**Background**

Teams that decommission nuclear sites must know how much contamination lies in ventilation ducts before cutting them open. People can't enter. They need a tracked survey robot with a small arm that drives in, maps the duct, measures radiation and takes swabs.

**Goals**

- Drive at 0.2 m/s, climb a 20° ramp and clear 25 mm seams and debris.
- Run 2 h on a battery of at most 100 Wh, changed without tools.
- Show video and a measured map of the duct.
- Grip items up to 40 mm wide and hold 0.1 kg at any reach.
- Wipe the floor 100 mm clear of one side. Swabs are taken in chambers at least 650 mm high.
- On a remote stop, cut all drives but keep radio, video and detectors live. Halt within 1 s if the link is lost.

**Constraints**

- Ten robots a year.
- Parts cost under £5,000 each, without detectors.
- Travelling, it fits a duct 400 mm wide and 320 mm high, and a hatch 650 mm long.
- Mass with detectors up to 6.5 kg.
- Recovery line: 280 N forward at one point. Lowering line: 110 N upward.
- Dry, dusty ducts. Dust must not stop a run.
- It carries the customer's detectors, which come out for calibration:
  - two survey meters, 63 x 33 x 96 mm, one with a lead to a beta probe, 46 mm across and 137 mm long, whose end must be within 50 mm of the floor
  - a spectrometer, 25 x 25 x 55 mm
  - a neutron detector, 131 x 25 x 22 mm
  - a pocket dosimeter, 20 x 36 x 14 mm.
- The maker is a small robotics firm with a machine shop, printers and an electronics bench. It buys in sheet work, castings, mouldings, coatings, rubber and catalogue parts.

**Design reasoning**

**What the duct asks of the drive and the arm**

1. **Load cases.** I plan on 5.5 kg, or 54 N.
   - On the 20° ramp the slope takes 18.5 N. Rolling drag, at an assumed coefficient of 0.2, takes 10 N. Each track pulls 14.3 N at the belt's pitch radius of 51.5 mm, which is 0.74 N·m.
   - A bus servo with 3.8 N·m stall torque, worked at a third of that, gives 1.27 N·m. The same servo size can drive tracks and arm, so one bus and one case pattern serve them all.

2. **Survey meters sunk into a body between the tracks.** The scanner's beam is 207 mm above the floor. Meters standing on the 116 mm deck would reach 212 mm and block it. Sunk through slots, their tops are at 162 and 146 mm. The beta probe hangs through the deck behind the hull, with its end 40 mm above the floor.

3. **Track size.** The servo lies on the wheel's axis, so the wheel sets the ground clearance.
   - A 24-tooth wheel on L-pitch belt puts the axis at 38.7 mm. Less half the 28.5 mm servo and a 2 mm floor, that leaves 22.4 mm, under the 25 required.
   - With 34 teeth the axis is at 53.8 mm and the hull's underside at 34 mm. Screw heads take 2.5 mm of that.
   - The belt is a bought double-sided timing belt, 76 teeth and 32 mm wide. Its outer teeth are the tread, and a rib inside guides it.

4. **Belt load kept off the gears.** A wheel on the servo's horn would put the belt's tension on the servo's own output bearing. Instead a stainless shaft runs in two 688 bearings, in a housing on each track plate. An Oldham coupling drives it and takes up 1 mm of offset.

5. **Belt change from outside.** Wheels screw to their hubs from the outer side, so the shafts and hubs stay in place. The idler axle slides in slots. One screw pushes its outer end, another draws its inner head, and one locknut clamps both.

6. **Aluminium track plates.** They are 2 mm 5052. Steel of the same thickness would add about 1.0 kg over four plates and use up the mass margin.

7. **Printed hull.** A mould at an assumed £10,000 adds £1,000 to each of ten robots, a fifth of the cost aim. A folded sheet hull is cheap, but every cup, ledge and boss becomes another bracket. Two PETG tubs carry these in one print each and bolt together at a bulkhead. The front wall is raked at its foot, so the belts meet a step first, up to 57 mm high.

8. **Arm on the left, scanner on the right.** The wiping pose reaches 225 mm from the waist.
   - With the waist on the centreline, the fingertips would end only 225 - 165 = 60 mm beyond the track's axle end, short of the 100 mm asked.
   - With the waist 62 mm to the left, the fingertips reach 287 mm. That is 122 mm beyond the axle end at 165 mm.
   - The price is that the right-hand floor is out of reach in this pose.
   - For travel the upper arm folds back and the forearm forward, so the arm adds no length.

9. **Arm joints.** The waist turns in a four-point bearing, 25 x 41 x 8 mm, which keeps the arm's tilt off the servo. Bent forks hold the other joints on both faces of each servo.
   - With estimated masses, full stretch asks the shoulder for 9.81 x (0.12 x 0.11 + 0.10 x 0.21 + 0.30 x 0.315 + 0.10 x 0.39) = 1.65 N·m.
   - Wiping asks for about 1.1 N·m.
   - A torsion spring must be added at the shoulder, which lifts the arm once it leans forward and rises evenly to 0.8 N·m at level; without it only short holds are possible at full stretch. The servo then holds at most 1.65 x sin 72° - 0.8 x 72 / 90 = 0.93 N·m, with the arm 72° from upright.

10. **Parallel jaws.** Pivoted fingers are simpler, but their pads tilt on a wide item. A double crank and two links move two slides on a miniature rail. The sponge pads open to 47 mm and close onto each other, so a thin swab is held too. A camera under the hand looks up at the fingertips.

11. **Power and stop.** The pack holds 73 Wh, and 73 / 30 W = 2.4 h. A relay feeds only the servos; computer, radios, cameras and the two USB detectors are fed ahead of it. On the computer's USB supply the scanner's motor would run on after a stop, so its 5 V comes from the power board, through a transistor that switches with the relay. The meters and the dosimeter have their own cells. Stalled, the servos draw 5 x 2.1 + 2.6 = 13.1 A. The 5 V step-down and the lamps add about 1.6 A, so the 15 A main fuse has little to spare. The track brakes, at up to 6.5 W or 0.6 A, would bring the total to 15.3 A, so the current limits of waist, shoulder and elbow are set to 1.8 A each: 15.3 - 3 x 0.3 = 14.4 A. That leaves each of them 3.8 x 1.8 / 2.1 = 3.3 N·m, twice what the shoulder needs at full stretch. Each servo outlet has its own 3 A fuse. The servos' watchdog acts after 0.5 s without a command.

12. **Leads across the waist.** Four leads run as one tied loom from a clip on the deck to an anchor on the turret. The loop is 155 mm long and the far limit takes 130, so no plug is pulled.

13. **Recovery eyes.** Each tow eye's washer bears on a thickened pad in the hull: 280 N / 79 mm² = 3.5 MPa. The lift eye screws through a locknut trapped under an 18 mm washer: 110 N / 220 mm² = 0.5 MPa. The line therefore pulls on the hull and not on the deck's screws.

**Making ten a year**

- Deck, nose plate, track plates and arm brackets: laser-cut 5052, bent where needed. Holes too near a bend are drilled afterwards.
- Hubs, housings, sleeves and spacers: turned 6061. Shafts and axles: turned 303 stainless.
- Waist housing, axle blocks and crank: milled 6061.
- Hull, bumpers, detector holders and lamp mast: printed PETG, with 45° undersides on the bosses that hang under the deck, and heat-set inserts.
- Arm links, gripper frame, slides, fingers and track wheels: sintered PA12, nearly as strong across its layers as along them.
- Road wheels: turned acetal. Power and lamp boards: FR4.
- Bought: servos, bearings, belts, rail, scanner, cameras, computer, radios, battery and eyes.

**Putting it together and opening it again**

1. Set the inserts, slide in the lift eye's washer and locknut, and bolt the hull halves together.
2. Fit bumpers, tow eyes and track servos.
3. Screw on the inner track plates with their shafts and axles. Add wheels and belt together, close with the outer plate, then tension and lock.
4. Fit the boards.
5. Build the deck loose. Press the waist bearing on the bench, each ring on its own tube, so no force crosses the balls. Its servo goes on last.
6. Hold the deck 100 mm above the hull, plug every lead between them, then lower it and screw it down.
7. Build the arm outward from the turntable.
8. Fit the meters, spectrometer and dosimeter, the caps, then the battery. The probe and the neutron detector went on with the deck. A turn-button frees the battery with half a turn.

**Check against the brief**

- Speed 0.2 m/s: to be timed, since the drag is assumed. At 11.1 V, the pack's mean over a run, free speed is 0.23 m/s, and about 0.21 under level drag. A nearly empty pack, at 10 V, gives about 0.19, which is a miss: the track servos need a slightly faster gear, and the ramp's torque must then be worked out again.
- 20° ramp: met on torque, 0.74 of 1.27 N·m. Belt grip is to be tested.
- 25 mm seams: met between the tracks, 31.5 mm under the screw heads. The track plates' edges clear the floor by only 6.3 mm, so a narrow seam may catch them where the belt gives between its wheels. That and climbing are to be tested.
- 100 Wh: met, 73 Wh. 2 h: 2.4 h at an estimated 30 W, but only if the whole pack is used and without the track brakes. Their coils may take 73 / 2 - 30 = 6.5 W at most; the run with them is to be measured. Tool-free change: met.
- Video: met. Map: lamp, aerials, probe lead and gripper cast shadows in the scan. Whether the map fills these gaps as the robot drives is to be tested.
- 40 mm grip: met, 47 mm.
- 0.1 kg at any reach: missed at full stretch, where 1.65 N·m exceeds the working 1.27. Met in the wiping pose. The shoulder spring's size, its seat and the stops for its legs are to be worked out, with room for them beside the fork.
- Floor 100 mm clear of one side: met on the left, 122 mm.
- 650 mm chamber: met, 562 mm with the arm straight up.
- Remote stop and link loss: link loss is met: the watchdog acts after 0.5 s, and to stop within 0.4 s more down the ramp takes 18.5 + 5.5 x 0.2 / 0.4 = 21 N, less than the climb's 28.5 N. The remote stop is missed on a ramp. It cuts all drives, the scanner's small motor too, but the servos have no brakes, so a raised arm may sink, or rise once it has its shoulder spring, and the robot may roll on a ramp. The tracks need brakes that close by spring when the relay drops; their room, mass and current are to be worked out. The arm would go without, as it weighs an estimated 0.52 kg and no one is in the duct; the buyer has still to be asked whether it may move so.
- Envelope: met when level, 584 x 330 x 277 mm within 650 x 400 x 320.
- Mass 6.5 kg: 5.5 kg by estimate without the track brakes, to be weighed with them.
- Recovery loads: bearing pressures are low. The printed pads and bosses are to be pull-tested. One tow eye, 97 mm off the middle, would slew the robot, so the line needs a bridle to both, which isn't in the model yet. The robot hangs an estimated 17° off level, and may so take 584 x cos 17° + 277 x sin 17° = 640 mm of the 650 mm hatch. The lift eye must move nearer the mass centre, once that is measured.
- Dust: to be tested. The servo cases have no seals, so dust covers for them are to be worked out.
- Detectors: met. All fit, and the probe's end is 40 mm from the floor. Meters, probe and dosimeter come out from above. For the spectrometer and the neutron detector the deck must be raised, to reach their plugs and the neutron cover's locknuts.
- Ten a year: met, since no piece made for the robot needs its own mould or die. A supplier for the ribbed belt is still to be found.
- £5,000: not costed; the parts list must be priced before release. Printed hulls and laser-cut plates serve it; the track brakes and the shoulder spring add to it.
- Also to be tested: the single M4 set screws that carry 3.8 N·m at a track's stall.

The model below still lacks the track brakes, the shoulder spring, the faster track gear, the servos' dust covers, the tow bridle and the lift eye's new place. I won't release it without them.

design.py (build123d, millimetres) builds the pieces and their assembly, and ends with product, the parts list, where each made piece names the folder of its shop programs. Its other words: bodies: what moves as one, the first standing still; joins: how the copies of a body hold; joints: a tree, each at 0 in the pose drawn; stops: copies that meet at the end of a range; loops: pins that close a linkage; couples: gears, screws, belts and cables; followers: pushed along until they touch; rolls: how it runs on the floor; cables: drawn only; order: each copy with the way it comes from, and how far; show: about six seconds of the product at work; along: threaded on before the wire is fixed; yearly: how many are made in a year; spec: the ratings, loads, sizes and flows of such a product; drives: what moves each axis; tools: tool points with their payload. Part 1 of 5:

FILE: design.py
"""A tracked duct-survey robot with a swabbing arm. The nose is +x, the right track -y, the floor z = 0."""

import functools
import math
from collections import defaultdict

from build123d import *


# ---- Threads and holes
THREAD_PITCH = {2: 0.4, 2.5: 0.45, 3: 0.5, 4: 0.7, 6: 1}
CLEAR = {2: 2.4, 2.5: 2.9, 3: 3.4, 4: 4.5, 6: 6.6}  # ISO 273 medium
INSERT_L = {2: 3, 2.5: 4, 3: 4}  # heat-set inserts, in holes of d + 1
SCREW_HEADS = {  # standard, then diameter and height of the head
    "Cap": ("ISO4762", {2: (3.8, 2), 2.5: (4.5, 2.5), 3: (5.5, 3)}),
    "Button": ("ISO7380", {2.5: (4.7, 1.4), 3: (5.7, 1.65), 4: (7.6, 2.2)}),
    "Pan": ("ISO7045", {2: (4, 1.6), 2.5: (5, 2.1), 3: (5.6, 2.4)}),
    "Countersunk": ("ISO10642", {2.5: (5.6, 1.55), 3: (6.72, 1.86)}),
    "Set": ("ISO4026", {4: (4, 0)}),
}
NUTS = {2.5: (5, 2), 3: (5.5, 2.4), 4: (7, 3.2), 6: (10, 5.2)}  # across flats, height
LOCKNUT_H = {2.5: 2.75, 3: 4, 4: 5, 6: 7}
WASHERS = {4: (4.3, 9, 0.8), 6: (6.4, 12, 1.6)}
INNER_RING_D = {8: 10.6, 6: 8.9, 25: 30.6}
LEAD_IN, PRINT_LEAD_IN, SEAM = 0.3, 0.8, 0.5
USB_PLUGS = {"A": ((12, 4.5, 12), (16, 8, 28)), "C": ((8.25, 2.4, 6.65), (12, 6.4, 22))}  # USB-IF: width, height and length of shell and grip
USB_GRIP = 0.04  # a socket's springs stand in by so much

# ---- Bus servo, X430 pattern: output along z, long end toward -y
SERVO_W, SERVO_T = 28.5, 34
SERVO_HEAD, SERVO_TAIL = 11.25, 35.25  # from the axis to each end
SERVO_FACE_HOLES = [(x, y) for y in (8, -32) for x in (-11, 11)]  # M2.5, front and back
SERVO_SIDE_HOLES = [(y, z) for z in (-6, 6) for y in (-4, -28)]  # M2.5, both sides
SERVO_THREAD_DEEP, HORN_THREAD_DEEP = 3.5, 2.5  # a screw may go 3 into the case and 2 into horn or idler
SERVO_END_HOLES, SERVO_LAMP_W = [(x, 6) for x in (-8, 8)], 10  # x, z in the short end, and the status lamp's window there
SERVO_NOTCH, SERVO_EDGE, SERVO_SCREW_SINK = (2, 3.5), 0.5, (4.7, 2.6)  # notches in the long end; the covers' chamfer; seats of the case screws
SEAT_PLAY = 0.3  # across every fork and seat that spans a servo, all on one side; the other side locates
SERVO_SEAMS, SERVO_SOCKET = (-9.5, 8), (10, 5, -18)  # z of the covers' seams; a bus socket's width, depth and y
HORN_D, HORN_FACE, HORN_T = 20.5, 19, 4
HORN_PILOT_D, HORN_PILOT_H = 8, 2
HORN_HOLE_R = 8  # eight M2

# ---- Track: double-sided L-pitch belt, ISO 5296
BELT_PITCH, BELT_CORE = 9.525, 0.76
BELT_W = 32
TOOTH_H, TOOTH_ROOT, TOOTH_TIP = 1.9, 4.6, 3.2
WHEEL_TEETH, RUN_TEETH = 34, 21
RIB_W, RIB_H = 4, 2.5  # guide rib inside the belt
PITCH_R = WHEEL_TEETH * BELT_PITCH / (2 * math.pi)
WHEELBASE = RUN_TEETH * BELT_PITCH
BELT_T = BELT_CORE + 2 * TOOTH_H
AXLE_X, AXLE_Z = WHEELBASE / 2, PITCH_R + BELT_T / 2
TRACK_Y, TRACK_GAP = 127, 34  # middle of the track, room between its plates
PLATE_T, PLATE_R = 2, 47.5
PLATE_OUT = TRACK_GAP / 2 + PLATE_T
PLATE_MOUNTS = [(x, z) for x in (-32, 32) for z in (34, -5)]  # from the middle of the axles
PLATE_END_MOUNTS = [(x, 21) for x in (-125, 125)]
PLATE_WINDOWS = [(x, z) for x in (-64, 64) for z in (-19, 19)]  # lighten the inner plate
PLATE_WINDOW_D = 30
SPACER_X, SPACER_D = 41, 8
WHEEL_W, WHEEL_WEB, WHEEL_RIM = 31, 4, 1.8
WHEEL_R = PITCH_R - BELT_CORE / 2 - 0.1
WHEEL_GAP_DEEP, WHEEL_GAP_PLAY = 2.3, 0.3
WHEEL_WINDOW_D, WHEEL_WINDOW_R, WHEEL_WINDOWS = 20, 31, 8
GROOVE_W, GROOVE_DEEP = RIB_W + 1, RIB_H + 0.5
HUB_D, HUB_FLANGE_D, HUB_FLANGE_T, HUB_BOLT_R = 22, 38, 4, 15
HUB_L, DRIVE_HUB_L, HUB_SET_Z, HUB_PLAY = 20, 18, -5.5, 0.4
DRIVE_BEARING, IDLER_BEARING, WAIST_BEARING = (8, 16, 5), (6, 15, 5), (25, 41, 8)  # 688, 696 and a four-point thin section bearing
SEAT_TIGHT, PLASTIC_TIGHT, SLIP = 0.01, 0.08, 0.02  # a seat in metal and in plastic under what it grips; a journal under its bore
JOURNAL_TIGHT, GLUE_GAP = 0.01, 0.2  # the turntable over its bearing's bore, ISO 286 k5; across a glued seat
HOUSING_D, HOUSING_T, HOUSING_BORE, HOUSING_BOLT_R = 35, 7, 13, 14
SHAFT_BODY_D, SHAFT_FLAT, SHAFT_END_PLAY = 10, 1, 0.4
DRIVE_HORN_Y = 79  # face of a track servo's horn
COUPLING_D, COUPLING_BODY, COUPLING_SET_Z = 26, 7, 3.5  # Oldham coupling: it takes up 1 mm between the axes of servo and shaft
DOG_W, DOG_H, DOG_PLAY = 6, 4, 0.2
DISC_T, DISC_BORE = 10.6, 9
COUPLING_L = 2 * COUPLING_BODY + DISC_T + 2 * DOG_PLAY
HORN_SINK_D, HORN_GRIP = 4.2, 4  # counterbore for a horn screw, and what a coupling hub has under its head
SHAFT_IN = TRACK_Y - DRIVE_HORN_Y - COUPLING_L + COUPLING_BODY  # the shaft's inner end, from the middle of the track
COLLAR_D, WHEEL_BORE, SEAT_END_PLAY = 8.5, 12, 0.1
SLEEVE_L, SLEEVE_BORE = (TRACK_GAP - HUB_L) / 2, 6.1
SLEEVE_FLANGE_D, SLEEVE_FLANGE_T = 16, 2.5  # bridges the plate's slot, and seats on 108 mm2
BEARING_SPACER_D, BEARING_SPACER_NOSE = 11.5, 1  # the hub's bore centres it until the axle is in
IDLER_AXLE_OUT, IDLER_THREAD_L = 38, 12  # the axle's threaded end, from the middle of the track
AXLE_HEAD_D, AXLE_HEAD_L = 14, 8
ROAD_D = 53
ROAD_Z = BELT_T + ROAD_D / 2
ROAD_HOLE_D, ROAD_HOLE_R, ROAD_HOLES = 10, 15.5, 6
BLOCK_L, BLOCK_H, BLOCK_T = 27, 26, 8
BLOCK_SLOT, BLOCK_SLOT_W = 8, 6.4  # the idler's travel
BLOCK_HOLES = [(-10, 10), (10, -10)]
TENSION_SCREW_L, DRAW_SCREW_L = 16, 40  # one pushes the axle's outer end, the other draws its head from the hull's back
DRAW_Y = TRACK_Y - PLATE_OUT - AXLE_HEAD_L / 2

# ---- Deck and nose
DECK_Z, DECK_T, NOSE_T = 116, 2, 3
DECK_W, DECK_NOSE_X, DECK_NOSE_CORNER_X = 288, 229, 173
DECK_SIDE_X, DECK_TAIL_CORNER, DECK_TAIL_X = -141, (-203, 106), -236
NOSE_REAR_EDGE = [(195, 0), (185, 32), (185, 55), (180, 65), (167, 65), (154, 112), (153, 128), (156, 145)]
NOSE_CORNER, NOSE_ANGLE, NOSE_TIP_R = (178, 145), 40, 31
NOSE_BAR_W = 15
NOSE_WINDOW = [(198, 92), (224, 17.5), (242, NOSE_BAR_W / 2), (300, NOSE_BAR_W / 2), (299, 24), (218, 92)]
NOSE_SPARE_HOLES = [(316, 0, 4.5), (239, 0, 4.5), (161, 130, 4), (172, 90, 3), (172, 75, 3)]  # x, y, diameter
NOSE_SCREWS, NOSE_MIDDLE_SCREW = [(168, 136), (182, 96)], (218, 0)
TAIL_SCREWS = [(-200, -100), (-228, 0), (-200, 100)]
POST_SCREWS = [(-119, -96), (-119, 96)]
HULL_SCREWS = [(147, -45), (147, 97)]
LIFT_EYE, LIFT_EYE_RISE = (4, -11), 18.5
LIFT_WASHER, LIFT_WASHER_DEEP, NUT_TRAP_PLAY = (6.4, 18, 1.6), 8, 0.3  # the eye's locknut and ISO 7093 washer lie in slots under the deck
LIFT_BOSS_W, LIFT_BOSS_H, LIFT_RIB_T = 22, 20, 4
ARM_CABLE_HOLE, ARM_CABLE_HOLE_D = (28, 22), 32
CABLE_SLOT, CABLE_SLOT_L, CABLE_SLOT_W = (156, -17), 42, 22
SPARE_HOLE = (82, -110)
LEAD_HOLE, LEAD_HOLE_D = (-119, 19), 20  # its grommet passes a USB-C plug beside two leads
GROMMET_LIP, GROMMET_LIP_T, GROMMET_WALL = 2.5, 2, 2.5
GROMMET_SKIN, GROMMET_SPREAD, GROMMET_CLIMB = 1, 1.5, 72  # a skin closes the arm's grommet, and each lead pierces it
LOOM_CLIP_AT, LOOM_CLIP_HEADING = (80, 18), -20  # holds the arm's leads on the deck
P_CLIP_D, P_CLIP_W, P_CLIP_T, P_CLIP_BEND, P_CLIP_REACH, P_CLIP_L = 8, 10, 1.2, 1, 12, 17  # bore, band, inner bend; from the bore to screw and end
P_CLIP_Z, P_CLIP_GAP = P_CLIP_T + P_CLIP_D / 2, 0.2  # height of its bore; between its legs
DECK_LIFT = 100  # every lead between deck and hull is long enough to be plugged with the deck held so high

# ---- Hull and bumpers
HULL_X, HULL_SPLIT_X, HULL_Z, WALL = (-135, 156), -8, 34, 2
HULL_Y, HULL_TOP = TRACK_Y - PLATE_OUT, DECK_Z - DECK_T
FLOOR_Z = HULL_Z + WALL
HULL_RAKE = (14, 28)  # length and height: the front wall's foot stays inside the belts' arc, so that they meet a step first
HULL_BOLTS = [(-98, 46.5), (-98, 70.5), (-45, 103.5), (-20, 46.5), (98, 46.5), (98, 103.5)]
BULKHEAD_WINDOWS, BULKHEAD_WINDOW_Z, BULKHEAD_WINDOW_R = [(-58, -22), (0, 40)], (52, 102), 6
BOSS_D, SIDE_BOSS_T, CORBEL_W = 9, 5.2, 10
COAX_HOLE, COAX_HOLE_D = (-46, 94), 12  # y, z in the rear wall
DRAW_BOSS = (8, 10, 12)  # in the hull's rear corners, under the draw screws' heads
BUMPER_LIP, BUMPER_OUT = 10, 3  # upright lip, and its lead on the deck
BUMPER_Z, BUMPER_FOOT_X = 64, (194, 160)  # underside, and its front at the middle and at the side
BUMPER_WALL, BUMPER_BLUNT = 1.6, 1.5
BUMPER_LEAD_X, BUMPER_LEAD_Y = (186, 208), (6, 16)
BUMPER_SCREW = (28, 88)  # y, z
TOW_EYE = (97, 82.5)  # y, z
TOW_EYE_SEAT_X, EYE_POCKET_H, EYE_COLLAR = 178, 7, (12, 3)
TOW_PAD_T, TOW_PAD_W, TOW_PAD_H, TOW_GUSSET_L, TOW_GUSSET_T = 5, 22, 19, 23, 3  # inside the hull
SERVO_PAD_W = 22
TAIL_BUMPER_OUT, TAIL_BUMPER_H, TAIL_BUMPER_LEDGE, TAIL_BUMPER_RAKE = 14, 30, 3, 8
EYE_D, EYE_WIRE, EYE_NECK, EYE_SHANK = 25, 5.4, 6, 40
EYE_NECK_R, EYE_WRAP = 5, 324  # the lift eye is bent from wire: its neck's bend, and how far the ring goes round
TOW_EYE_NECK = 5.5

# ---- Battery and its latch
BATTERY_X, BATTERY_Y, BATTERY_Z = (-86, 55), (-102.5, -66.5), (78, 122)
BATTERY_VOLTS = 11.1
BATTERY_LEDGE, BATTERY_WALL_TOP, BATTERY_PAD_Z = 7, 104, 92  # it lies on a ledge at each end, and a foam pad presses it against the rear wall
BATTERY_NOTCH_X, BATTERY_NOTCH_Y = (-106, -70), (-91, -63.5)
SLOT_PLAY, LATCH_PLAY = 0.6, 0.2
LATCH_AT, LATCH_ANGLE, LATCH_SHUT, LATCH_OPEN = (-68, -113), -52, 90, -90
LATCH_D, LATCH_OFFSET, LATCH_T, LATCH_GRIP_H, LATCH_FLAT = 41, 12, 4, 11, 19
LATCH_COLLAR_D, LATCH_SINK, LATCH_BORE = 11, 3, 4.25
LATCH_STOP_D, LATCH_STOP_OUT, LATCH_STOP_GAP = 10, 12, 0.3  # a boss under the latch ends its turn: shut, on the battery's side
LATCH_PIN_BEARING = 125  # open, it meets a screw's head that stands this way from it on the deck
PLUNGER_D, PLUNGER_L, PLUNGER_BALL, PLUNGER_STROKE, DETENT_D = 6, 7, 5, 1.5, 3  # in that boss; at both stops its ball drops into the deck
WAVE_D, WAVE_H, WAVE_PRESS = 8, 0.8, 0.2  # wave spring: outside, fitted height, and how much higher it is when free
BATTERY_PLUG_Y, BATTERY_PLUG = -75, (8, 16, 8)

# ---- Electronics on the hull floor
BOARD_T, BOARD_BOSS_D, BOARD_HOLE_DEEP = 1.6, 7.5, 6
BOARD_Z, COMPUTER_Z = FLOOR_Z + 6, FLOOR_Z + 18  # the computer stands high, so that its plugs pass over the power board
POWER_AT, POWER_SIZE, POWER_HOLES = (29, 52), (62, 96), (54, 88)
COMPUTER_AT, COMPUTER_SIZE, COMPUTER_HOLES, COMPUTER_HOLES_X = (100, -12), (85, 56), (58, 49), 10
COMPUTER_SOCKETS_OUT, COMPUTER_USB_Y, COMPUTER_USB_Z = 2, (1, 19), (4.2, 12.4)
HEADER_X, HEADER_Y, HEADER_H = (-15, 35), (-27, -22), 10  # the computer's pin header
HUB_AT, HUB_SIZE = (-100, 50), (32, 52, 14)
ADAPTER_AT, ADAPTER_SIZE = (28, -51), (18, 36, 15)
RADIO_AT, RADIO_SIZE = (-35, -22), (36, 52, 12)
*HUB_PORTS, HUB_INLET = [(x, y) for x in (-8, 8) for y in (-18, -6, 6, 18)]  # seven USB-C sockets and its 5 V inlet
ADAPTER_PORT, ADAPTER_BUS_PORT, RADIO_PORT, RADIO_COAX_PORTS = (0, 10), (0, -10), (0, 16), [(-9, -20), (9, -20)]
SERVO_FEEDS = {"right track": 2.1, "wrist": 2.6, "elbow": 2.1, "shoulder": 2.1, "waist": 2.1, "left track": 2.1}  # amperes, stalled; the gripper is on the wrist's
POWER_PLUGS = {
    "battery": (-22, -31), "switch": (-22, 3), "receiver": (-25, 22), "computer": (25, 28), "rear lamp": (-14, 42), "front lamp": (-3, 42),
    "hub": (-11.5, -6), "scanner": (-8, -40), **{name: (24, -28 + 7 * k) for k, name in enumerate([*SERVO_FEEDS, "adapter"])},
}
MODULE_EAR, PORT_DEEP = 4.5, 3  # from a module's end to its screw; its sockets other than USB
SWITCH_AT, SWITCH_CUT = (-112, 78.5), (28.5, 22)  # on top of the deck, behind the tower
SWITCH_RIM, SWITCH_DEEP, SWITCH_TAB, SWITCH_TABS_X, SWITCH_TILT = (31, 25, 2.2), 17, (0.8, 6.3, 9), (0, 10), 8

# ---- Detectors
METER_W, METER_T, METER_H, METER_HEAD = 63, 33, 96, 27
BETA_METER_AT, BETA_METER_TOP, BETA_METER_SLOT = (-92, -20.5), 162, (70, 43)
DOSE_METER_AT, DOSE_METER_TOP, DOSE_METER_SLOT = (-43.5, 54), 146, (38, 67)
METER_CUP_H, METER_CUP_WALL, METER_PLAY, METER_PLUG_AT = 14, 1.6, 0.5, (1, 7)
READER_SIZE, READER_WINDOW_D = (22, 14, 9), 6  # an infrared reader on each cup looks at the meter's back, so no plug holds a meter in
FOAM_PAD, FOAM_GAP = (10, 20, 3), 2  # a pad under each detector is squeezed by a third
METER_PANEL, METER_BUTTON = (42, 20, 0.6), (22, -6, 7)  # sunk in its face: width, height, depth; on its shoulder: x, y, diameter
METER_WINDOW = (48, 46)  # in the boot, over display and keys: width, and its top below the meter's
BNC_D, BNC_SLEEVE_D, BNC_L, BNC_ELBOW_Z = 14, 11, 40, 26
BNC_SLOT, BNC_FLUTES, BNC_NUT = (7, 2.2), 24, (11, 4)  # bayonet slot; knurl of the coupling ring; the lead's clamp nut, across flats and long
COAX_D, COAX_TIE = 5, (-74, -33, 220)  # the probe's lead is coiled, and its two turns are tied here
PROBE_AT, PROBE_D, PROBE_TOP, PROBE_L = (-163, -67), 46, 177, 137
PROBE_LID, PROBE_SCREW_Z, PROBE_SCREW_D, PROBE_SCREWS = 2.5, -8, 4.5, (5, 95, 185, 275)  # its lid, and the slotted screws round it
CLAMP_D, CLAMP_H, CLAMP_GAP, CLAMP_EAR_Y, CLAMP_EAR_T = 56, 29, 1, 39, 7
CLAMP_FLANGE = [(0, 39), (17, 40), (24, 37), (41, 17), (43, 0)]
CLAMP_FLANGE_T, CLAMP_BOLT_R, CLAMP_BOLT_ANGLES = 12, 37.5, (-59, -25, 25, 59)
CLAMP_SCREW, CLAMP_BLEND = (33, 20), 2  # y, z; between ring and ears
SPECTROMETER_AT, SPECTROMETER_W, SPECTROMETER_H = (-111, 50), 25, 55
CAP_T = 4
BETA_CAP = [(-103, 21), (-103, 2), (-84, 2), (-84, -23), (-72, -23), (-72, 21)]
DOSE_CAP = [(-76.5, 42), (-64, 42), (-64, 45), (-39, 45), (-39, 64), (-64, 64), (-64, 67), (-76.5, 67)]
SPECTROMETER_CAP = [(-100, 27), (-77, 27), (-77, 66), (-116, 66), (-116, 40), (-100, 40)]
BETA_CAP_SCREWS, DOSE_CAP_SCREWS = [(-97, 14), (-82, 14)], [(-71, 47), (-71, 62)]
SPECTROMETER_CAP_SCREWS = [(-87, 37), (-87, 57)]
TOWER_CORE, TOWER_BETA_BLOCK, TOWER_DOSE_BLOCK = ((-98, -77), (27, 66)), ((-103, -72), (4, 27)), ((-77, -66), (42, 67))
TOWER_CHEEK_T, TOWER_CHEEK_BEVEL = 8, 16
TOWER_FEET, TOWER_FOOT_H = [(-66, 13), (-75, 76)], 9
DOSIMETER_AT, DOSIMETER_SIZE, CRADLE_H = (-174, 44), (20, 36, 14), 9
CRADLE_SHELF, CRADLE_PLAY = 22, 0.3
CLIP_W, CLIP_T, CLIP_BARB, CLIP_LEAD = 12, 1.6, 0.8, 2
CLIP_TRAVEL, CLIP_STOP_T, CRADLE_LEAD_IN = 1.5, 3, 1.5
NEUTRON_X, NEUTRON_Y, NEUTRON_H, NEUTRON_SIZE = (-89, 76), (88, 118), 26, (131, 25, 22)
NEUTRON_LUGS = [(-86, 83.5), (81, 98)]
NEUTRON_SLOT_X, NEUTRON_SEAM_X = -75, 28
NEUTRON_AT_X, NEUTRON_PADS_X, NEUTRON_NOTCH = 7.5, (-35, 50), (101, 5, 8)  # y, width and height of its lead's way out

# ---- Rear lamp, aerials, radios
MAST_AT, MAST_W, MAST_T, MAST_H, MAST_REACH = (-175, 0), 40, 15, 66, 40
MAST_FOOT_L, MAST_FOOT_H = 31, 24
MAST_SCREWS = [(-8, -13), (-8, 13), (16, 0)]
LAMP_Z, LAMP_D, LAMP_FLANGE_D, LAMP_L, LAMP_BOLT = 73, 32, 36, 49, 10.6
LAMP_GLAND_D, LAMP_GLAND_Z, LAMP_GLAND_L, LAMP_VENT_L = 12, 8, 15, 8
LAMP_SEAMS = (-4, -46)  # of its end cap and its bezel
LAMP_PLATE_T, LAMP_PLATE_SCREWS = 3, [(0, 47), (-12, 32), (12, 32)]
AERIALS = [(-212, -38, 35, 0), (-200, -77, -67, 43)]  # x, y, bearing, lean
AERIAL_PIVOT_H, AERIAL_L, AERIAL_W, AERIAL_T, AERIAL_FOOT_D = 34, 127, 18, 5, 10
SMA_D, SMA_PITCH, SMA_L, SMA_HOLE = 6.35, 0.706, 8, 6.5  # SMA bulkhead socket, 1/4-36
RECEIVER_AT, RECEIVER_SIZE = (46, -128), (36, 18, 8)
TIE_MOUNTS, TIE_MOUNT_W, TIE_MOUNT_H = [(74, -126), (138, -120), (153, -87)], 12, 5
PUCK_AT, PUCK_D, PUCK_H, PUCK_BOLT_R = (171, -51), 24, 10, 9
PUCK_RADIO_D, PUCK_RADIO_H, PUCK_COVER_D, PUCK_COVER_T = 15, 10, 25, 3
STUB_D, STUB_L, STUB_LEAN, STUB_BEARING = 4, 26, 22, 40
TIE_W, TIE_T, TIE_BITE, RECEIVER_PAD, RECEIVER_TIE_X = 2.5, 1, 0.4, 1.2, 13
ANCHOR_TIE, BRIDGE_T, BRIDGE_L, BRIDGE_TUNNEL = (3.6, 1.2), 2, 8, (4.2, 1.8)  # a wider tie holds leads on a printed bridge, and passes under it

# ---- Scanner, RPLIDAR A1 pattern
LIDAR_AT, LIDAR_D = (123, -91), 70
LIDAR_POSTS = [(28, -28), (28, 28), (-42, -20), (-42, 20)]  # M2.5
LIDAR_POST_H, LIDAR_BASE_TOP, LIDAR_H, LIDAR_MOTOR_X = 13, 32, 55, -45
LIDAR_BOARD_R, LIDAR_MOTOR_D, LIDAR_PULLEY_D, LIDAR_SKIRT_H, LIDAR_SPINDLE_D = 36, 24, 16, 5, 20
LIDAR_HEAD_HOLES, LIDAR_HEAD_HOLE_R, LIDAR_BADGE_D = (-35, 55, 190), 29, 30
LIDAR_PLATE = [(79, -135), (92, -135), (113, -131), (120, -135), (162, -135), (167, -130), (167, -62), (160, -56), (106, -56), (104, -45),
               (76, -45), (76, -118)]
LIDAR_PLATE_T = 3
NEAR_PILLARS, FAR_PILLARS = [(85, -130), (126, -130)], [(161, -68), (98, -51)]
PILLAR_LOW, PILLAR_HIGH, PILLAR_AF, PILLAR_STUDS, PILLAR_THREAD_DEEP = 12, 30, 5.5, (6, 8), 8
LIDAR_PLATE_Z = DECK_Z + PILLAR_LOW + PILLAR_HIGH
LIDAR_PLUG_AT, LIDAR_PLUG_SIZE, LIDAR_PLUG_DROP = (164, -112), (15, 12, 7), 2
LIDAR_RELIEF_X, LIDAR_RELIEF_D, LIDAR_RELIEF_RIBS = 168, 6.5, (1.5, 4.5, 7.5, 10.5)
LIDAR_SOCKET, LIDAR_MOTOR_SCREW_Y = (33.5, -4, 12), 11.5  # x, y and length of the pin socket on its board
LIDAR_CHIPS = [(-20, -29, 3, 3), (-11, -30, 4, 2), (-7, -33, 3, 1.5), (2, -32, 8, 4), (11, -33, 3, 1.5), (14, -29, 5, 3)]  # x, y, length, width
LIDAR_TAB = (-53, -12, 6, 9)  # the motor's plug, which stands out under the frame: x, y, length, width

# ---- Cameras
CAMERA_W, CAMERA_HOLES, CAMERA_LENS_D, CAMERA_LENS_L = 24, 19, 14, 9
FRONT_CAMERA_X, FRONT_CAMERA_TILT, FRONT_CAMERA_DROP = 266, 20, 28
LAMP_BOARD_D, LAMP_BOARD_DROP, LAMP_BOARD_SLOT = 72, 26, 17
LAMP_BOARD_SCREWS, LAMP_BOARD_LEAD, LAMP_PAD_PITCH = [(-13, -9), (13, -9)], (20, 6), 4.2
SADDLE_W, SADDLE_X, SADDLE_T, SADDLE_WALL, SADDLE_SCREW_X, CAMERA_BOSS_H = 34, (-9, 9), 7, 4, 5, 4

# ---- Arm
WAIST_AT, WAIST_POSE, WRIST_POSE = (119, 62), 3, 9
UPPER_ARM_L, ELBOW_OFFSET, FOREARM_L = 130, 27, 120
SHEET_T, BEND_R = 2, 2
FORK_REACH, FORK_W = 30, 24
FORK_HORN_SCREWS, FORK_IDLER_SCREWS = (-90, 0, 90), (-45, 0, 45)
FORK_HORN_END, FORK_IDLER_END, FORK_NOTCH_D = -4, 2, 8.4
WEB_HOLES = [(y, z) for z in (-8, 8) for y in (-11, 11)]  # M2.5, on the servo's 22 mm pitch
FOOT_SEAT, FOOT_H, FOOT_HOLE_D = 5, 12, 11  # servo's end above the web's outer face
TURNTABLE_D, TURNTABLE_Z = 28, DECK_Z + 1
SPIGOT_D, SPIGOT_H = FOOT_HOLE_D - 0.15, 1.8  # centres the shoulder's foot on the turntable
SHOULDER_Z = TURNTABLE_Z + FOOT_SEAT + SERVO_TAIL
WAIST_HOUSING_T, WAIST_HOUSING_D, WAIST_THROAT_D = 9, 50, 37
WAIST_PLATE_T, WAIST_PLATE_Y = 2, (-38, 15)  # carries the servo, and is fitted after the bearing is pressed
WAIST_SCREWS, WAIST_EAR_W = [(x, y) for x in (-30, 30) for y in (3, -32)], 9
WAIST_POCKET, WAIST_POCKET_Y, WAIST_CORNER_R = (30, 8), -32, 3.5
WAIST_HORN_Z = HULL_TOP - WAIST_HOUSING_T - WAIST_PLATE_T + HORN_FACE - SERVO_T / 2
LINK_W, LINK_RIB, LINK_FLANGE, LINK_FLANGE_T = 20, 8, (32, 24), 4
UPPER_LINK_L = UPPER_ARM_L - FORK_REACH
FORE_LINK_L = FOREARM_L - FORK_REACH - SERVO_TAIL - FOOT_SEAT
CUP_WALL, CUP_CHEEK_TOP = 3, 2
REST_X, REST_Y, REST_SCREWS = (-21, -6), (36, 74), [(-15, 44), (-15, 66)]
REST_H = SHOULDER_Z - FORK_W / 2 - DECK_Z - 0.25
LINK_TIE_X, LINK_TIE_W = (57, 22), 18.6  # along the upper link and the fore link; across the link's corners
SLEEVE_D, SLEEVE_AT = 5, 7.5  # the hand camera's lead, and how far it lies off a link's middle each way
BUS_D, LEAD_AT = 3, 5.5  # a servo's lead likewise
LOOM_D, LOOM_FAN = 8.7, 64  # round the four leads that cross the waist, and the angle between the three thin ones
LOOM_LEADS = {  # diameter, and bearing from the loom's middle
    "elbow": (BUS_D, 180 - LOOM_FAN), "wrist": (BUS_D, 180), "shoulder": (BUS_D, 180 + LOOM_FAN), "camera": (SLEEVE_D, 0),
}
ANCHOR_AT, ANCHOR_T, ANCHOR_Z, ANCHOR_END_Y = (-3, -30, 140), 5, (126, 134), 10  # the loom's place on the turret, and the bracket that holds it

# ---- Hand: x forward from the wrist's axis, y left, z up
HAND_PLATE_Z, HAND_PLATE_W, HAND_EAR_H, HAND_EAR_L = (-22, 36), 30, 11, 10
HAND_SERVO_X = FORK_REACH + SHEET_T + SERVO_T / 2
HAND_FRONT = HAND_SERVO_X + SERVO_T / 2
BAR_W, BAR_T, BAR_Z = 115, 7, (-36.5, 15)
SADDLE_CHEEK_T, GUSSET_Z, GUSSET_Y, GUSSET_T = 2.4, 10, 45, 2
RAIL_Z, RAIL_L, RAIL_PITCH, RAIL_HOLES = -31, 111, 15, 7  # size 7 miniature rail
RAIL_W, RAIL_H, RAIL_WAIST, RAIL_SINK = 7, 4.8, 5.8, 2.3
RAIL_SCREWS = [RAIL_PITCH * k for k in (-3, -1, 0, 1, 3)]
CARRIAGE_L, CARRIAGE_BLOCK_L, CARRIAGE_W, CARRIAGE_H, CARRIAGE_HOLES = 30.8, 21.8, 17, 8, (13, 12)  # the long one, for 4.8 N m
CRANK_R, CRANK_T, CRANK_HUB_D, CRANK_BOSS_D, CRANK_POSE, CRANK_TURN = 18, 4, 23, 7, 35, 72  # stalled, a jaw presses 55 N and tips its carriage with 3.8 N m
CRANK_SINK, CRANK_CORNER_R = 2, 3.5
CRANK_X = HAND_SERVO_X + HORN_FACE
ROD_L, ROD_W, ROD_T, ROD_HOLE = 27, 7, 2, 4.1
BUSH_D, BUSH_L, BUSH_FLANGE_D, BUSH_FLANGE_T, BUSH_BORE = 3.9, 2.4, 6.4, 0.8, 2.6
SLIDE_Y = CRANK_R * math.cos(math.radians(CRANK_POSE)) + math.sqrt(ROD_L**2 - (CRANK_R * math.sin(math.radians(CRANK_POSE))) ** 2)
SLIDE_X, SLIDE_T, SLIDE_W, SLIDE_TOP, SLIDE_ROOF = 77, 5, 30, 29, (10, 4)
FINGER_X, FINGER_FOOT_T, FINGER_T, FINGER_PAD_Y = SLIDE_X + SLIDE_T, 4, 6, -8
FINGER_L, FINGER_KNEE, FINGER_H, FINGER_TIP_H = 70, 24, 38, 24
SLIDE_FOOT = (21, 19.4)  # on the carriage
FINGER_SCREWS, FINGER_SINK_D, FINGER_SINK = [(y, z) for y in (-11, 11) for z in (-12, 12)], 5.3, 1.5
FINGER_POCKET_X, FINGER_POCKET_H, FINGER_POCKET_DEEP = (20, 66), 18, 3  # under the cover
GRIP_PAD, GRIP_PAD_X = (40, 16, 8), 48  # sponge pads, which meet when the jaws are shut
COVER_SCREWS = [(12, -12), (12, 12)]
COVER_T, COVER_WALL, COVER_SINK, COVER_BLEND = 16, 1.6, 2, 2
MOUNT_CHEEK = [(24, 4), (36, 6), (48, -30), (48, -57), (30, -57), (24, -20)]
MOUNT_Y, MOUNT_WALL, MOUNT_X = 22, 2.4, 36
MOUNT_SCREWS = [(-11, -18), (11, -18)]
MOUNT_PLATE_SCREW, MOUNT_LUG_D, MOUNT_LUG_L = (37.5, -53.5), 6.5, 7  # x, z in each cheek
CAMERA_PLATE_Y = MOUNT_Y - 0.1
MOUNT_LEAD_HOLE, MOUNT_LIP_H, MOUNT_GROOVE_PLAY = (43, -43, 6), 6, 0.2  # x, z, diameter; the two lips that hold the plate's top edge
HAND_CAMERA_AT, HAND_CAMERA_TILT = (96, -33), 25  # x, z of its board: ahead of rail and slides, it looks up at the fingertips
TONGUE_W, TONGUE_Z, TONGUE_TUNNEL, TONGUE_MOUTH = 24, (-48.2, -42.2), (7, 3), 8  # carries it under the rail, with its four wires inside
SHRINK_D, SHRINK_L, SHRINK_AT, CORE_D = 6.2, 17, (28, -2), 1.2  # heat-shrink on the sleeve's end, and x, z of its middle; one of the wires

UP, DOWN, FORE, AFT = (0, 0, 1), (0, 0, -1), (1, 0, 0), (-1, 0, 0)
LOW, HIGH = (Align.CENTER, Align.CENTER, Align.MIN), (Align.CENTER, Align.CENTER, Align.MAX)
SIDES = (-1, 1)  # right, left
QUARTERS, DIAGONALS = (0, 90, 180, 270), (45, 135, 225, 315)


# ---- Sketch and feature helpers
def polar(r, angle):
    return r * math.cos(math.radians(angle)), r * math.sin(math.radians(angle))


def both_sides(points):
    return [(x, s * y) for s in SIDES for x, y in points]


def symmetric(half):
    """A closed outline from its half on the left of the x axis."""
    return half + [(x, -y) for x, y in reversed(half) if y]


def around(centre, points):
    return [(centre[0] + x, centre[1] + y) for x, y in points]


def corners(size):
    return [(sx * size[0] / 2, sx * sy * size[1] / 2) for sx in SIDES for sy in SIDES]


def span(middle, size):
    return middle - size / 2, middle + size / 2


def grown(ends, by):
    return ends[0] - by, ends[1] + by


def seat(point, way=UP):
    """A place on a face, with z pointing out of it."""
    return Location(Plane(point, z_dir=way))


def seats(points, z, way=UP):
    return [seat((x, y, z), way) for x, y in points]


def block(xs, ys, zs, radius=0, mode=Mode.ADD):
    with BuildSketch(Plane.XY.offset(min(zs))) as plan:
        with Locations((sum(xs) / 2, sum(ys) / 2)):
            size = abs(xs[1] - xs[0]), abs(ys[1] - ys[0])
            RectangleRounded(*size, radius) if radius else Rectangle(*size)
    extrude(plan.sketch, amount=abs(zs[1] - zs[0]), mode=mode)


def prism(plane, points, amount, radius=0, both=False, mode=Mode.ADD):
    with BuildSketch(plane) as outline:
        Polygon(*points, align=None)
        if radius:
            fillet(outline.vertices(), radius)
    extrude(outline.sketch, amount=amount, dir=plane.z_dir, both=both, mode=mode)


def turned(profile, mode=Mode.ADD):
    """Revolves (radius, z) points about z."""
    with BuildSketch(Plane.XZ) as section:
        Polygon(*profile, align=None)
    revolve(section.sketch, Axis.Z, mode=mode)


def boss(places, d, depth, mode=Mode.ADD):
    with Locations(*places):
        Cylinder(d / 2, depth, align=HIGH, mode=mode)


def bore(places, d, depth):
    boss(places, d, depth, Mode.SUBTRACT)


def insert_holes(places, size, depth=None):
    bore(places, size + 1, depth or INSERT_L[size] + size)


def corbel(point, toward, reach, deep, width=CORBEL_W):
    """A boss that hangs on a wall under the deck; its underside slopes at 45 degrees for printing."""
    plane = Plane((*point, HULL_TOP), x_dir=toward, z_dir=Vector(toward).cross(Vector(UP)))
    prism(plane, [(-width / 2, 0), (-width / 2, -deep), (reach, -deep - reach - width / 2), (reach, 0)], width / 2, both=True)


def flare(plane, width, depth):
    """Lead-in at the mouth of a printed seat: the mouth is on the plane's x axis, and the seat lies toward -y."""
    prism(plane, [(x, y) for y, x in symmetric([(0, width / 2 + PRINT_LEAD_IN), (-PRINT_LEAD_IN, width / 2)])], depth / 2, both=True, mode=Mode.SUBTRACT)


def tie_bridge(place, d):
    """Leads d across run along the place's z; the bridge lies toward its -x."""
    with Locations(place * Pos(-d / 2, 0, 0)):
        Box(BRIDGE_T + BRIDGE_TUNNEL[1], d, BRIDGE_L, align=(Align.MAX, Align.CENTER, Align.CENTER))
    with Locations(place * Pos(-d / 2 - BRIDGE_T, 0, 0)):
        Box(BRIDGE_TUNNEL[1], d + 2 * BRIDGE_T, BRIDGE_TUNNEL[0], align=(Align.MAX, Align.CENTER, Align.CENTER), mode=Mode.SUBTRACT)


def round_seam(d, z):
    turned(around((d / 2, z), corners((2 * SEAM, SEAM))), Mode.SUBTRACT)


def in_loop(x, y, z, heading, climb=0):
    """A place on the way of the arm's loom, with z along it and x to its left."""
    return Pos(x, y, z) * Rot(0, 0, heading) * Rot(0, -climb, 0) * Location(Plane((0, 0, 0), x_dir=(0, 1, 0), z_dir=FORE))


def in_loom(name, spread=1):
    """A lead's place in the loom's section."""
    d, angle = LOOM_LEADS[name]
    return Pos(*polar(spread * (LOOM_D - d) / 2, angle))


def inside_corners(face):
    return [v for v in face.vertices() if sum(face.is_inside(Vector(v) + Vector(polar(0.2, a))) for a in range(5, 360, 20)) > 10]


def stepped(*steps, edge=LEAD_IN):
    """(radius, z) points along a run of (diameter, from, to) steps, with both ends chamfered."""
    points = [(d / 2, z) for d, *ends in steps for z in ends]
    (r0, z0), (r1, z1), way = points[0], points[-1], math.copysign(abs(edge), points[-1][1] - points[0][1])
    return [(r0 - edge, z0), (r0, z0 + way), *points[1:-1], (r1, z1 - way), (r1 - edge, z1)]


def bored(*steps):
    return stepped(*steps, edge=-LEAD_IN)


def lathe_blank(outside, inside=None):
    turned(outside + (inside[::-1] if inside else [(0, outside[-1][1]), (0, outside[0][1])]))


# ---- Turned profiles: outside, then bore
BEARING_Z, AXLE_D = HUB_L / 2 - IDLER_BEARING[2], IDLER_BEARING[0] - SLIP
HUB_FLANGE_Z = (WHEEL_WEB / 2, WHEEL_WEB / 2 + HUB_FLANGE_T)
SEAT_Z = BEARING_Z - SEAT_END_PLAY  # the inner rings are clamped on a collar or spacer, which doesn't load the balls
HUB_SEATS, WHEEL_SEATS = (
    bored((IDLER_BEARING[1] - tight, -HUB_L / 2, -SEAT_Z), (WHEEL_BORE, -SEAT_Z, SEAT_Z), (IDLER_BEARING[1] - tight, SEAT_Z, HUB_L / 2))
    for tight in (SEAT_TIGHT, PLASTIC_TIGHT)
)
SHAFT_SHOULDER = TRACK_GAP / 2 - HOUSING_T - SHAFT_END_PLAY / 2
JOURNAL_Z, TURNTABLE_H = (HULL_TOP - WAIST_BEARING[2] - WAIST_HORN_Z, HULL_TOP - WAIST_HORN_Z), TURNTABLE_Z - WAIST_HORN_Z
PROFILES = {
    "drive hub": (
        stepped((HUB_D, -DRIVE_HUB_L / 2, HUB_FLANGE_Z[0]), (HUB_FLANGE_D, *HUB_FLANGE_Z), (HUB_D, HUB_FLANGE_Z[1], DRIVE_HUB_L / 2)),
        bored((SHAFT_BODY_D, -DRIVE_HUB_L / 2, DRIVE_HUB_L / 2)),
    ),
    "idler hub": (stepped((HUB_D, -HUB_L / 2, HUB_FLANGE_Z[0]), (HUB_FLANGE_D, *HUB_FLANGE_Z), (HUB_D, HUB_FLANGE_Z[1], HUB_L / 2)), HUB_SEATS),
    "road wheel": (
        stepped((ROAD_D, -HUB_L / 2, -GROOVE_W / 2), (ROAD_D - 2 * GROOVE_DEEP, *span(0, GROOVE_W)), (ROAD_D, GROOVE_W / 2, HUB_L / 2), edge=1),
        WHEEL_SEATS,
    ),
    "bearing housing": (stepped((HOUSING_D, 0, HOUSING_T)),
                        bored((HOUSING_BORE, 0, HOUSING_T - DRIVE_BEARING[2]),
                              (DRIVE_BEARING[1] - SEAT_TIGHT, HOUSING_T - DRIVE_BEARING[2], HOUSING_T))),
    "drive shaft": (
        stepped((DRIVE_BEARING[0] - SLIP, -SHAFT_IN, -SHAFT_SHOULDER), (SHAFT_BODY_D - SLIP, -SHAFT_SHOULDER, SHAFT_SHOULDER),
                (DRIVE_BEARING[0] - SLIP, SHAFT_SHOULDER, PLATE_OUT)),
        None,
    ),
    "coupling hub": (stepped((COUPLING_D, 0, COUPLING_BODY + DOG_H)), bored((DRIVE_BEARING[0], 0, COUPLING_BODY + DOG_H))),
    "idler axle": (stepped((AXLE_HEAD_D, -PLATE_OUT - AXLE_HEAD_L, -PLATE_OUT), (AXLE_D, -PLATE_OUT, IDLER_AXLE_OUT), edge=0.7), None),
    "bearing spacer": (
        stepped((COLLAR_D, -BEARING_Z, BEARING_SPACER_NOSE - BEARING_Z), (BEARING_SPACER_D, *grown((-BEARING_Z, BEARING_Z), -BEARING_SPACER_NOSE)),
                (COLLAR_D, BEARING_Z - BEARING_SPACER_NOSE, BEARING_Z), edge=0.2),
        bored((SLEEVE_BORE, -BEARING_Z, BEARING_Z)),
    ),
    "road axle": (stepped((AXLE_D, -TRACK_GAP / 2, -BEARING_Z), (COLLAR_D, -BEARING_Z, BEARING_Z), (AXLE_D, BEARING_Z, TRACK_GAP / 2)), None),
    "axle sleeve": (
        stepped((COLLAR_D, 0, SLEEVE_L - SLEEVE_FLANGE_T), (SLEEVE_FLANGE_D, SLEEVE_L - SLEEVE_FLANGE_T, SLEEVE_L), edge=0.2),
        [(SLEEVE_BORE / 2, 0), (SLEEVE_BORE / 2, SLEEVE_L)],
    ),
    "plate spacer": (stepped((SPACER_D, *span(0, TRACK_GAP))), None),
    "turntable": (  # pressed into the bearing, which takes the arm's tilt off the servo
        stepped((HORN_D + 0.5, 0, JOURNAL_Z[0]), (WAIST_BEARING[0] + JOURNAL_TIGHT, *JOURNAL_Z), (TURNTABLE_D, JOURNAL_Z[1], TURNTABLE_H),
                (SPIGOT_D, TURNTABLE_H, TURNTABLE_H + SPIGOT_H)),
        bored((HORN_PILOT_D, 0, TURNTABLE_H + SPIGOT_H)),
    ),
    "rod bush": (
        [(BUSH_D / 2, 0), (BUSH_D / 2, BUSH_L), (BUSH_FLANGE_D / 2, BUSH_L), (BUSH_FLANGE_D / 2, BUSH_L + BUSH_FLANGE_T)],
        [(BUSH_BORE / 2, 0), (BUSH_BORE / 2, BUSH_L + BUSH_FLANGE_T)],
    ),
}
END_THREAD_DEEP = 9  # M3 in the ends of spacers and road axles


# ---- Track units
def make_track_plate(mounts, mount_d):
    with BuildPart() as plate:
        with BuildSketch():
            SlotCenterToCenter(WHEELBASE, 2 * PLATE_R)
            with Locations((AXLE_X, 0)):
                Circle(DRIVE_BEARING[0] / 2 + 0.5, mode=Mode.SUBTRACT)
                with PolarLocations(HOUSING_BOLT_R, 4):
                    Circle(CLEAR[3] / 2, mode=Mode.SUBTRACT)
            with Locations((-AXLE_X, 0)):
                SlotCenterToCenter(BLOCK_SLOT, BLOCK_SLOT_W, mode=Mode.SUBTRACT)
            with Locations((-SPACER_X, 0), (SPACER_X, 0), (0, ROAD_Z - AXLE_Z)):
                Circle(CLEAR[3] / 2, mode=Mode.SUBTRACT)
            with Locations(*mounts):
                Circle(mount_d / 2, mode=Mode.SUBTRACT)
        extrude(amount=PLATE_T)
    return plate.part


def make_outer_plate():
    """Its four open holes let a key through to the inner plate's screws."""
    with BuildPart() as plate:
        add(make_track_plate(PLATE_MOUNTS, CLEAR[4]))
        bore(seats(around((-AXLE_X, 0), BLOCK_HOLES), PLATE_T), CLEAR[3], PLATE_T)
    return plate.part


def make_inner_plate():
    with BuildPart() as plate:
        add(make_track_plate(PLATE_MOUNTS + PLATE_END_MOUNTS, CLEAR[3]))
        bore(seats(PLATE_WINDOWS, PLATE_T), PLATE_WINDOW_D, PLATE_T)
    return plate.part


def make_track_wheel():
    """Sprocket and idler alike."""
    rim, rib = WHEEL_R - WHEEL_GAP_DEEP - WHEEL_RIM, PITCH_R - BELT_T / 2 - GROOVE_DEEP
    half = [((HUB_D + HUB_PLAY) / 2, WHEEL_WEB / 2), (rib - WHEEL_RIM - 2, WHEEL_WEB / 2), (rib - WHEEL_RIM, GROOVE_W / 2 + WHEEL_RIM),
            (rim, GROOVE_W / 2 + 2 * WHEEL_RIM),
            (rim, WHEEL_W / 2), (WHEEL_R, WHEEL_W / 2), (WHEEL_R, GROOVE_W / 2), (rib, GROOVE_W / 2)]
    with BuildPart() as wheel:
        turned(symmetric(half))
        with BuildSketch():
            with PolarLocations(WHEEL_R, WHEEL_TEETH):
                Polygon(*symmetric([(0.2, TOOTH_ROOT / 2 + WHEEL_GAP_PLAY), (-WHEEL_GAP_DEEP, TOOTH_TIP / 2 + WHEEL_GAP_PLAY / 2)]), align=None)
            with PolarLocations(WHEEL_WINDOW_R, WHEEL_WINDOWS):
                Circle(WHEEL_WINDOW_D / 2)
            with PolarLocations(HUB_BOLT_R, 4, start_angle=45):
                Circle(CLEAR[3] / 2)
        extrude(amount=WHEEL_W, both=True, mode=Mode.SUBTRACT)
    return wheel.part


def hub_bolts(z, way=UP):
    return seats([polar(HUB_BOLT_R, a) for a in DIAGONALS], z, way)


def make_drive_hub():
    with BuildPart() as hub:
        lathe_blank(*PROFILES["drive hub"])
        bore(hub_bolts(HUB_FLANGE_Z[1]), 3, HUB_FLANGE_T)
        bore([seat((HUB_D / 2, 0, HUB_SET_Z), FORE)], 4, HUB_D / 2)
    return hub.part


def make_idler_hub():
    with BuildPart() as hub:
        lathe_blank(*PROFILES["idler hub"])
        bore(hub_bolts(HUB_FLANGE_Z[1]), 3, HUB_FLANGE_T)
    return hub.part


def make_road_wheel():
    with BuildPart() as wheel:
        lathe_blank(*PROFILES["road wheel"])
        with PolarLocations(ROAD_HOLE_R, ROAD_HOLES):
            Hole(ROAD_HOLE_D / 2)
    return wheel.part


def make_bearing_housing():
    with BuildPart() as housing:
        lathe_blank(*PROFILES["bearing housing"])
        with PolarLocations(HOUSING_BOLT_R, 4):
            Hole(3 / 2)
    return housing.part


SHAFT_FLATS = [(SHAFT_BODY_D / 2 - SHAFT_FLAT, span(-HUB_SET_Z, 6)),
               (DRIVE_BEARING[0] / 2 - SHAFT_FLAT, span(DRIVE_HORN_Y + COUPLING_L - COUPLING_SET_Z - TRACK_Y, 5))]


def make_drive_shaft():
    with BuildPart() as shaft:
        lathe_blank(*PROFILES["drive shaft"])
        for height, zs in SHAFT_FLATS:  # for the set screws of hub and coupling
            block((height, SHAFT_BODY_D), span(0, SHAFT_BODY_D), zs, mode=Mode.SUBTRACT)
    return shaft.part


def horn_holes(z, angles=DIAGONALS):
    return seats([polar(HORN_HOLE_R, a) for a in angles], z)


COUPLING_SET = seat((0, COUPLING_D / 2, COUPLING_SET_Z), (0, 1, 0))

def make_coupling_hub():
    """One is screwed to the servo's horn; the other, a quarter turn on, has a set screw on the shaft's flat."""
    top = COUPLING_BODY + DOG_H
    with BuildPart() as hub:
        lathe_blank(*PROFILES["coupling hub"])
        for s in SIDES:
            block((s * DOG_W / 2, s * COUPLING_D), span(0, COUPLING_D), (COUPLING_BODY, top), mode=Mode.SUBTRACT)
        with Locations(*horn_holes(COUPLING_BODY)):
            CounterBoreHole(CLEAR[2] / 2, HORN_SINK_D / 2, COUPLING_BODY - HORN_GRIP)
        bore([COUPLING_SET], 4, COUPLING_D / 2)
    return hub.part


def make_coupling_disc():
    """Its two slots cross, and each slides on the dogs of one hub."""
    with BuildPart() as disc:
        Cylinder(COUPLING_D / 2, DISC_T)
        Hole(DISC_BORE / 2)
        for s, across in ((-1, FORE), (1, (0, 1, 0))):
            mouth = Plane((0, 0, s * DISC_T / 2), x_dir=across, z_dir=Vector(across).cross(Vector(0, 0, s)))
            prism(mouth, around((0, -DOG_H / 2), corners((DOG_W + DOG_PLAY, DOG_H))), COUPLING_D, both=True, mode=Mode.SUBTRACT)
            flare(mouth, DOG_W + DOG_PLAY, COUPLING_D)
    return disc.part


DRAW_THREAD = seat((0, AXLE_HEAD_D / 2, DRAW_Y - TRACK_Y), (0, 1, 0))


def make_idler_axle():
    """Its head bears on the inner plate, and the draw screw keeps it from turning: one nut outside clamps both ends."""
    with BuildPart() as axle:
        lathe_blank(*PROFILES["idler axle"])
        bore([DRAW_THREAD], 3, AXLE_HEAD_D)
    return axle.part


def make_bearing_spacer():
    with BuildPart() as spacer:
        lathe_blank(*PROFILES["bearing spacer"])
    return spacer.part


def make_tapped_bar(name):
    with BuildPart() as bar:
        lathe_blank(*PROFILES[name])
        bore([seat((0, 0, s * TRACK_GAP / 2), (0, 0, s)) for s in SIDES], 3, END_THREAD_DEEP)
    return bar.part


def make_road_axle():
    return make_tapped_bar("road axle")


def make_plate_spacer():
    return make_tapped_bar("plate spacer")


def make_axle_sleeve():
    with BuildPart() as sleeve:
        lathe_blank(*PROFILES["axle sleeve"])
    return sleeve.part


def make_axle_block():
    with BuildPart() as tensioner:
        with BuildSketch():
            Rectangle(BLOCK_L, BLOCK_H)
            SlotCenterToCenter(BLOCK_SLOT, BLOCK_SLOT_W, mode=Mode.SUBTRACT)
        extrude(amount=BLOCK_T)
        bore(seats(BLOCK_HOLES, BLOCK_T), 3, BLOCK_T)
        bore([seat((BLOCK_L / 2, 0, BLOCK_T / 2), FORE)], 3, (BLOCK_L - BLOCK_SLOT) / 2)  # tension screw
    return tensioner.part


# ---- Deck and nose
BATTERY_SLOT = grown(BATTERY_X, SLOT_PLAY), grown(BATTERY_Y, SLOT_PLAY)
CLAMP_BOLTS = [polar(CLAMP_BOLT_R, a) for a in CLAMP_BOLT_ANGLES]
CRADLE_SCREWS = [(DOSIMETER_SIZE[0] / 2 + WALL + CRADLE_SHELF / 2, s * DOSIMETER_SIZE[1] / 4) for s in SIDES]
LATCH_STOP = (BATTERY_Y[0] - LATCH_STOP_D / 2 - LATCH_AT[1], -LATCH_STOP_OUT)  # in the latch's coordinates
DETENTS = around(LATCH_AT, [tuple(Vector(LATCH_STOP).rotate(Axis.Z, end))[:2] for end in (LATCH_OPEN, LATCH_SHUT)])
LATCH_PIN = around(DETENTS[0], [polar((LATCH_STOP_D + SCREW_HEADS["Cap"][1][3][0]) / 2, LATCH_PIN_BEARING)])[0]
LOOM_CLIP_SCREW = around(LOOM_CLIP_AT, [polar(P_CLIP_REACH, LOOM_CLIP_HEADING - 90)])[0]
DECK_SCREW_HOLES = [
    *both_sides(NOSE_SCREWS), NOSE_MIDDLE_SCREW, *TAIL_SCREWS, *POST_SCREWS, *HULL_SCREWS, PUCK_AT, *NEAR_PILLARS, *FAR_PILLARS,
    *REST_SCREWS, *TOWER_FEET, LATCH_PIN,
    *NEUTRON_LUGS, *around(WAIST_AT, WAIST_SCREWS), *around(PROBE_AT, CLAMP_BOLTS), *around(MAST_AT, MAST_SCREWS),
    *around(DOSIMETER_AT, CRADLE_SCREWS),
]
SADDLE_SCREW = (FRONT_CAMERA_X + SADDLE_SCREW_X, 0)


def make_deck():
    with BuildPart() as deck:
        with BuildSketch() as plan:
            Polygon(*symmetric([(DECK_NOSE_X, 0), (DECK_NOSE_CORNER_X, DECK_W / 2), (DECK_SIDE_X, DECK_W / 2), DECK_TAIL_CORNER, (DECK_TAIL_X, 0)]),
                    align=None)
            fillet(plan.vertices(), 2)
            for middle, size in ((BETA_METER_AT, BETA_METER_SLOT), (DOSE_METER_AT, DOSE_METER_SLOT)):
                with Locations(middle):
                    RectangleRounded(*size, 1, mode=Mode.SUBTRACT)
            with Locations(SWITCH_AT):
                Rectangle(*SWITCH_CUT, mode=Mode.SUBTRACT)
            with Locations(CABLE_SLOT):
                SlotOverall(CABLE_SLOT_L, CABLE_SLOT_W, mode=Mode.SUBTRACT)
            for places, d in ((DECK_SCREW_HOLES, CLEAR[3]), ([LIFT_EYE], CLEAR[6]), ([SPARE_HOLE, LATCH_AT, LOOM_CLIP_SCREW], CLEAR[4]),
                              ([a[:2] for a in AERIALS], SMA_HOLE), ([LEAD_HOLE], LEAD_HOLE_D), (DETENTS, DETENT_D),
                              ([ARM_CABLE_HOLE], ARM_CABLE_HOLE_D), ([PROBE_AT], PROBE_D + 1), ([WAIST_AT], WAIST_THROAT_D)):
                with Locations(*places):
                    Circle(d / 2, mode=Mode.SUBTRACT)
        extrude(amount=DECK_T)
        ((x0, x1), (y0, y1)), (back, front), (near, far) = BATTERY_SLOT, BATTERY_NOTCH_X, BATTERY_NOTCH_Y
        slot = [(x0, y0), (x1, y0), (x1, y1), (front, y1), (front, far), (back, far), (back, near), (x0, near)]
        prism(Plane.XY, slot, DECK_T, radius=0.8, mode=Mode.SUBTRACT)
    return deck.part


def make_nose_plate():
    apex = NOSE_CORNER[0] + NOSE_CORNER[1] / math.tan(math.radians(NOSE_ANGLE))
    with BuildPart() as nose:
        with BuildSketch() as plan:
            Polygon(*symmetric([(apex, 0), NOSE_CORNER, *reversed(NOSE_REAR_EDGE)]), align=None)
            fillet(plan.vertices().sort_by(Axis.X)[-1], NOSE_TIP_R)
            fillet(plan.vertices().filter_by_position(Axis.X, 0, DECK_NOSE_X), 3)
            for x, y, d in NOSE_SPARE_HOLES:
                with Locations(*{(x, -y), (x, y)}):
                    Circle(d / 2, mode=Mode.SUBTRACT)
            with Locations(*both_sides(NOSE_SCREWS), NOSE_MIDDLE_SCREW):
                Circle(CLEAR[3] / 2, mode=Mode.SUBTRACT)
        extrude(amount=NOSE_T)
        bore(seats([SADDLE_SCREW], NOSE_T), 3, NOSE_T)
        for s in SIDES:
            prism(Plane.XY, [(x, s * y) for x, y in NOSE_WINDOW], NOSE_T, radius=4, mode=Mode.SUBTRACT)
    return nose.part


# ---- Hull: two printed tubs that meet in a bulkhead
DRIVE_SERVO_Y = DRIVE_HORN_Y - HORN_FACE
DRIVE_SERVO_SCREWS = [(AXLE_X + y, DRIVE_SERVO_Y + z) for y, z in SERVO_SIDE_HOLES]
POWER_SCREWS = around(POWER_AT, corners(POWER_HOLES))
COMPUTER_SCREWS = around((COMPUTER_AT[0] + COMPUTER_HOLES_X, COMPUTER_AT[1]), corners(COMPUTER_HOLES))


def ears(size):
    return [(0, s * (size[1] / 2 + MODULE_EAR)) for s in SIDES]


HUB_SCREWS, RADIO_SCREWS = around(HUB_AT, ears(HUB_SIZE)), around(RADIO_AT, ears(RADIO_SIZE))
ADAPTER_SCREWS = around(ADAPTER_AT, [(y, x) for x, y in ears(ADAPTER_SIZE)])
FRONT_BOSSES = seats(POWER_SCREWS + ADAPTER_SCREWS, BOARD_Z) + seats(COMPUTER_SCREWS, COMPUTER_Z)
REAR_BOSSES = seats(HUB_SCREWS + RADIO_SCREWS, BOARD_Z)
BETA_METER, DOSE_METER = Pos(*BETA_METER_AT, BETA_METER_TOP), Pos(*DOSE_METER_AT, DOSE_METER_TOP) * Rot(0, 0, 90)
READER = Location(Plane((0, METER_T / 2 + METER_PLAY + METER_CUP_WALL, METER_CUP_H / 2 - METER_H), x_dir=FORE, z_dir=(0, 1, 0)))  # from a meter's top
LIFT_SEAT = Location(Plane((*LIFT_EYE, HULL_TOP - LIFT_WASHER_DEEP), x_dir=FORE, z_dir=DOWN))
LIFT_NUT = LIFT_SEAT * Pos(0, 0, LIFT_WASHER[2])
DRAW_SCREWS = {s: seat((HULL_X[0], s * DRAW_Y, AXLE_Z), AFT) for s in SIDES}
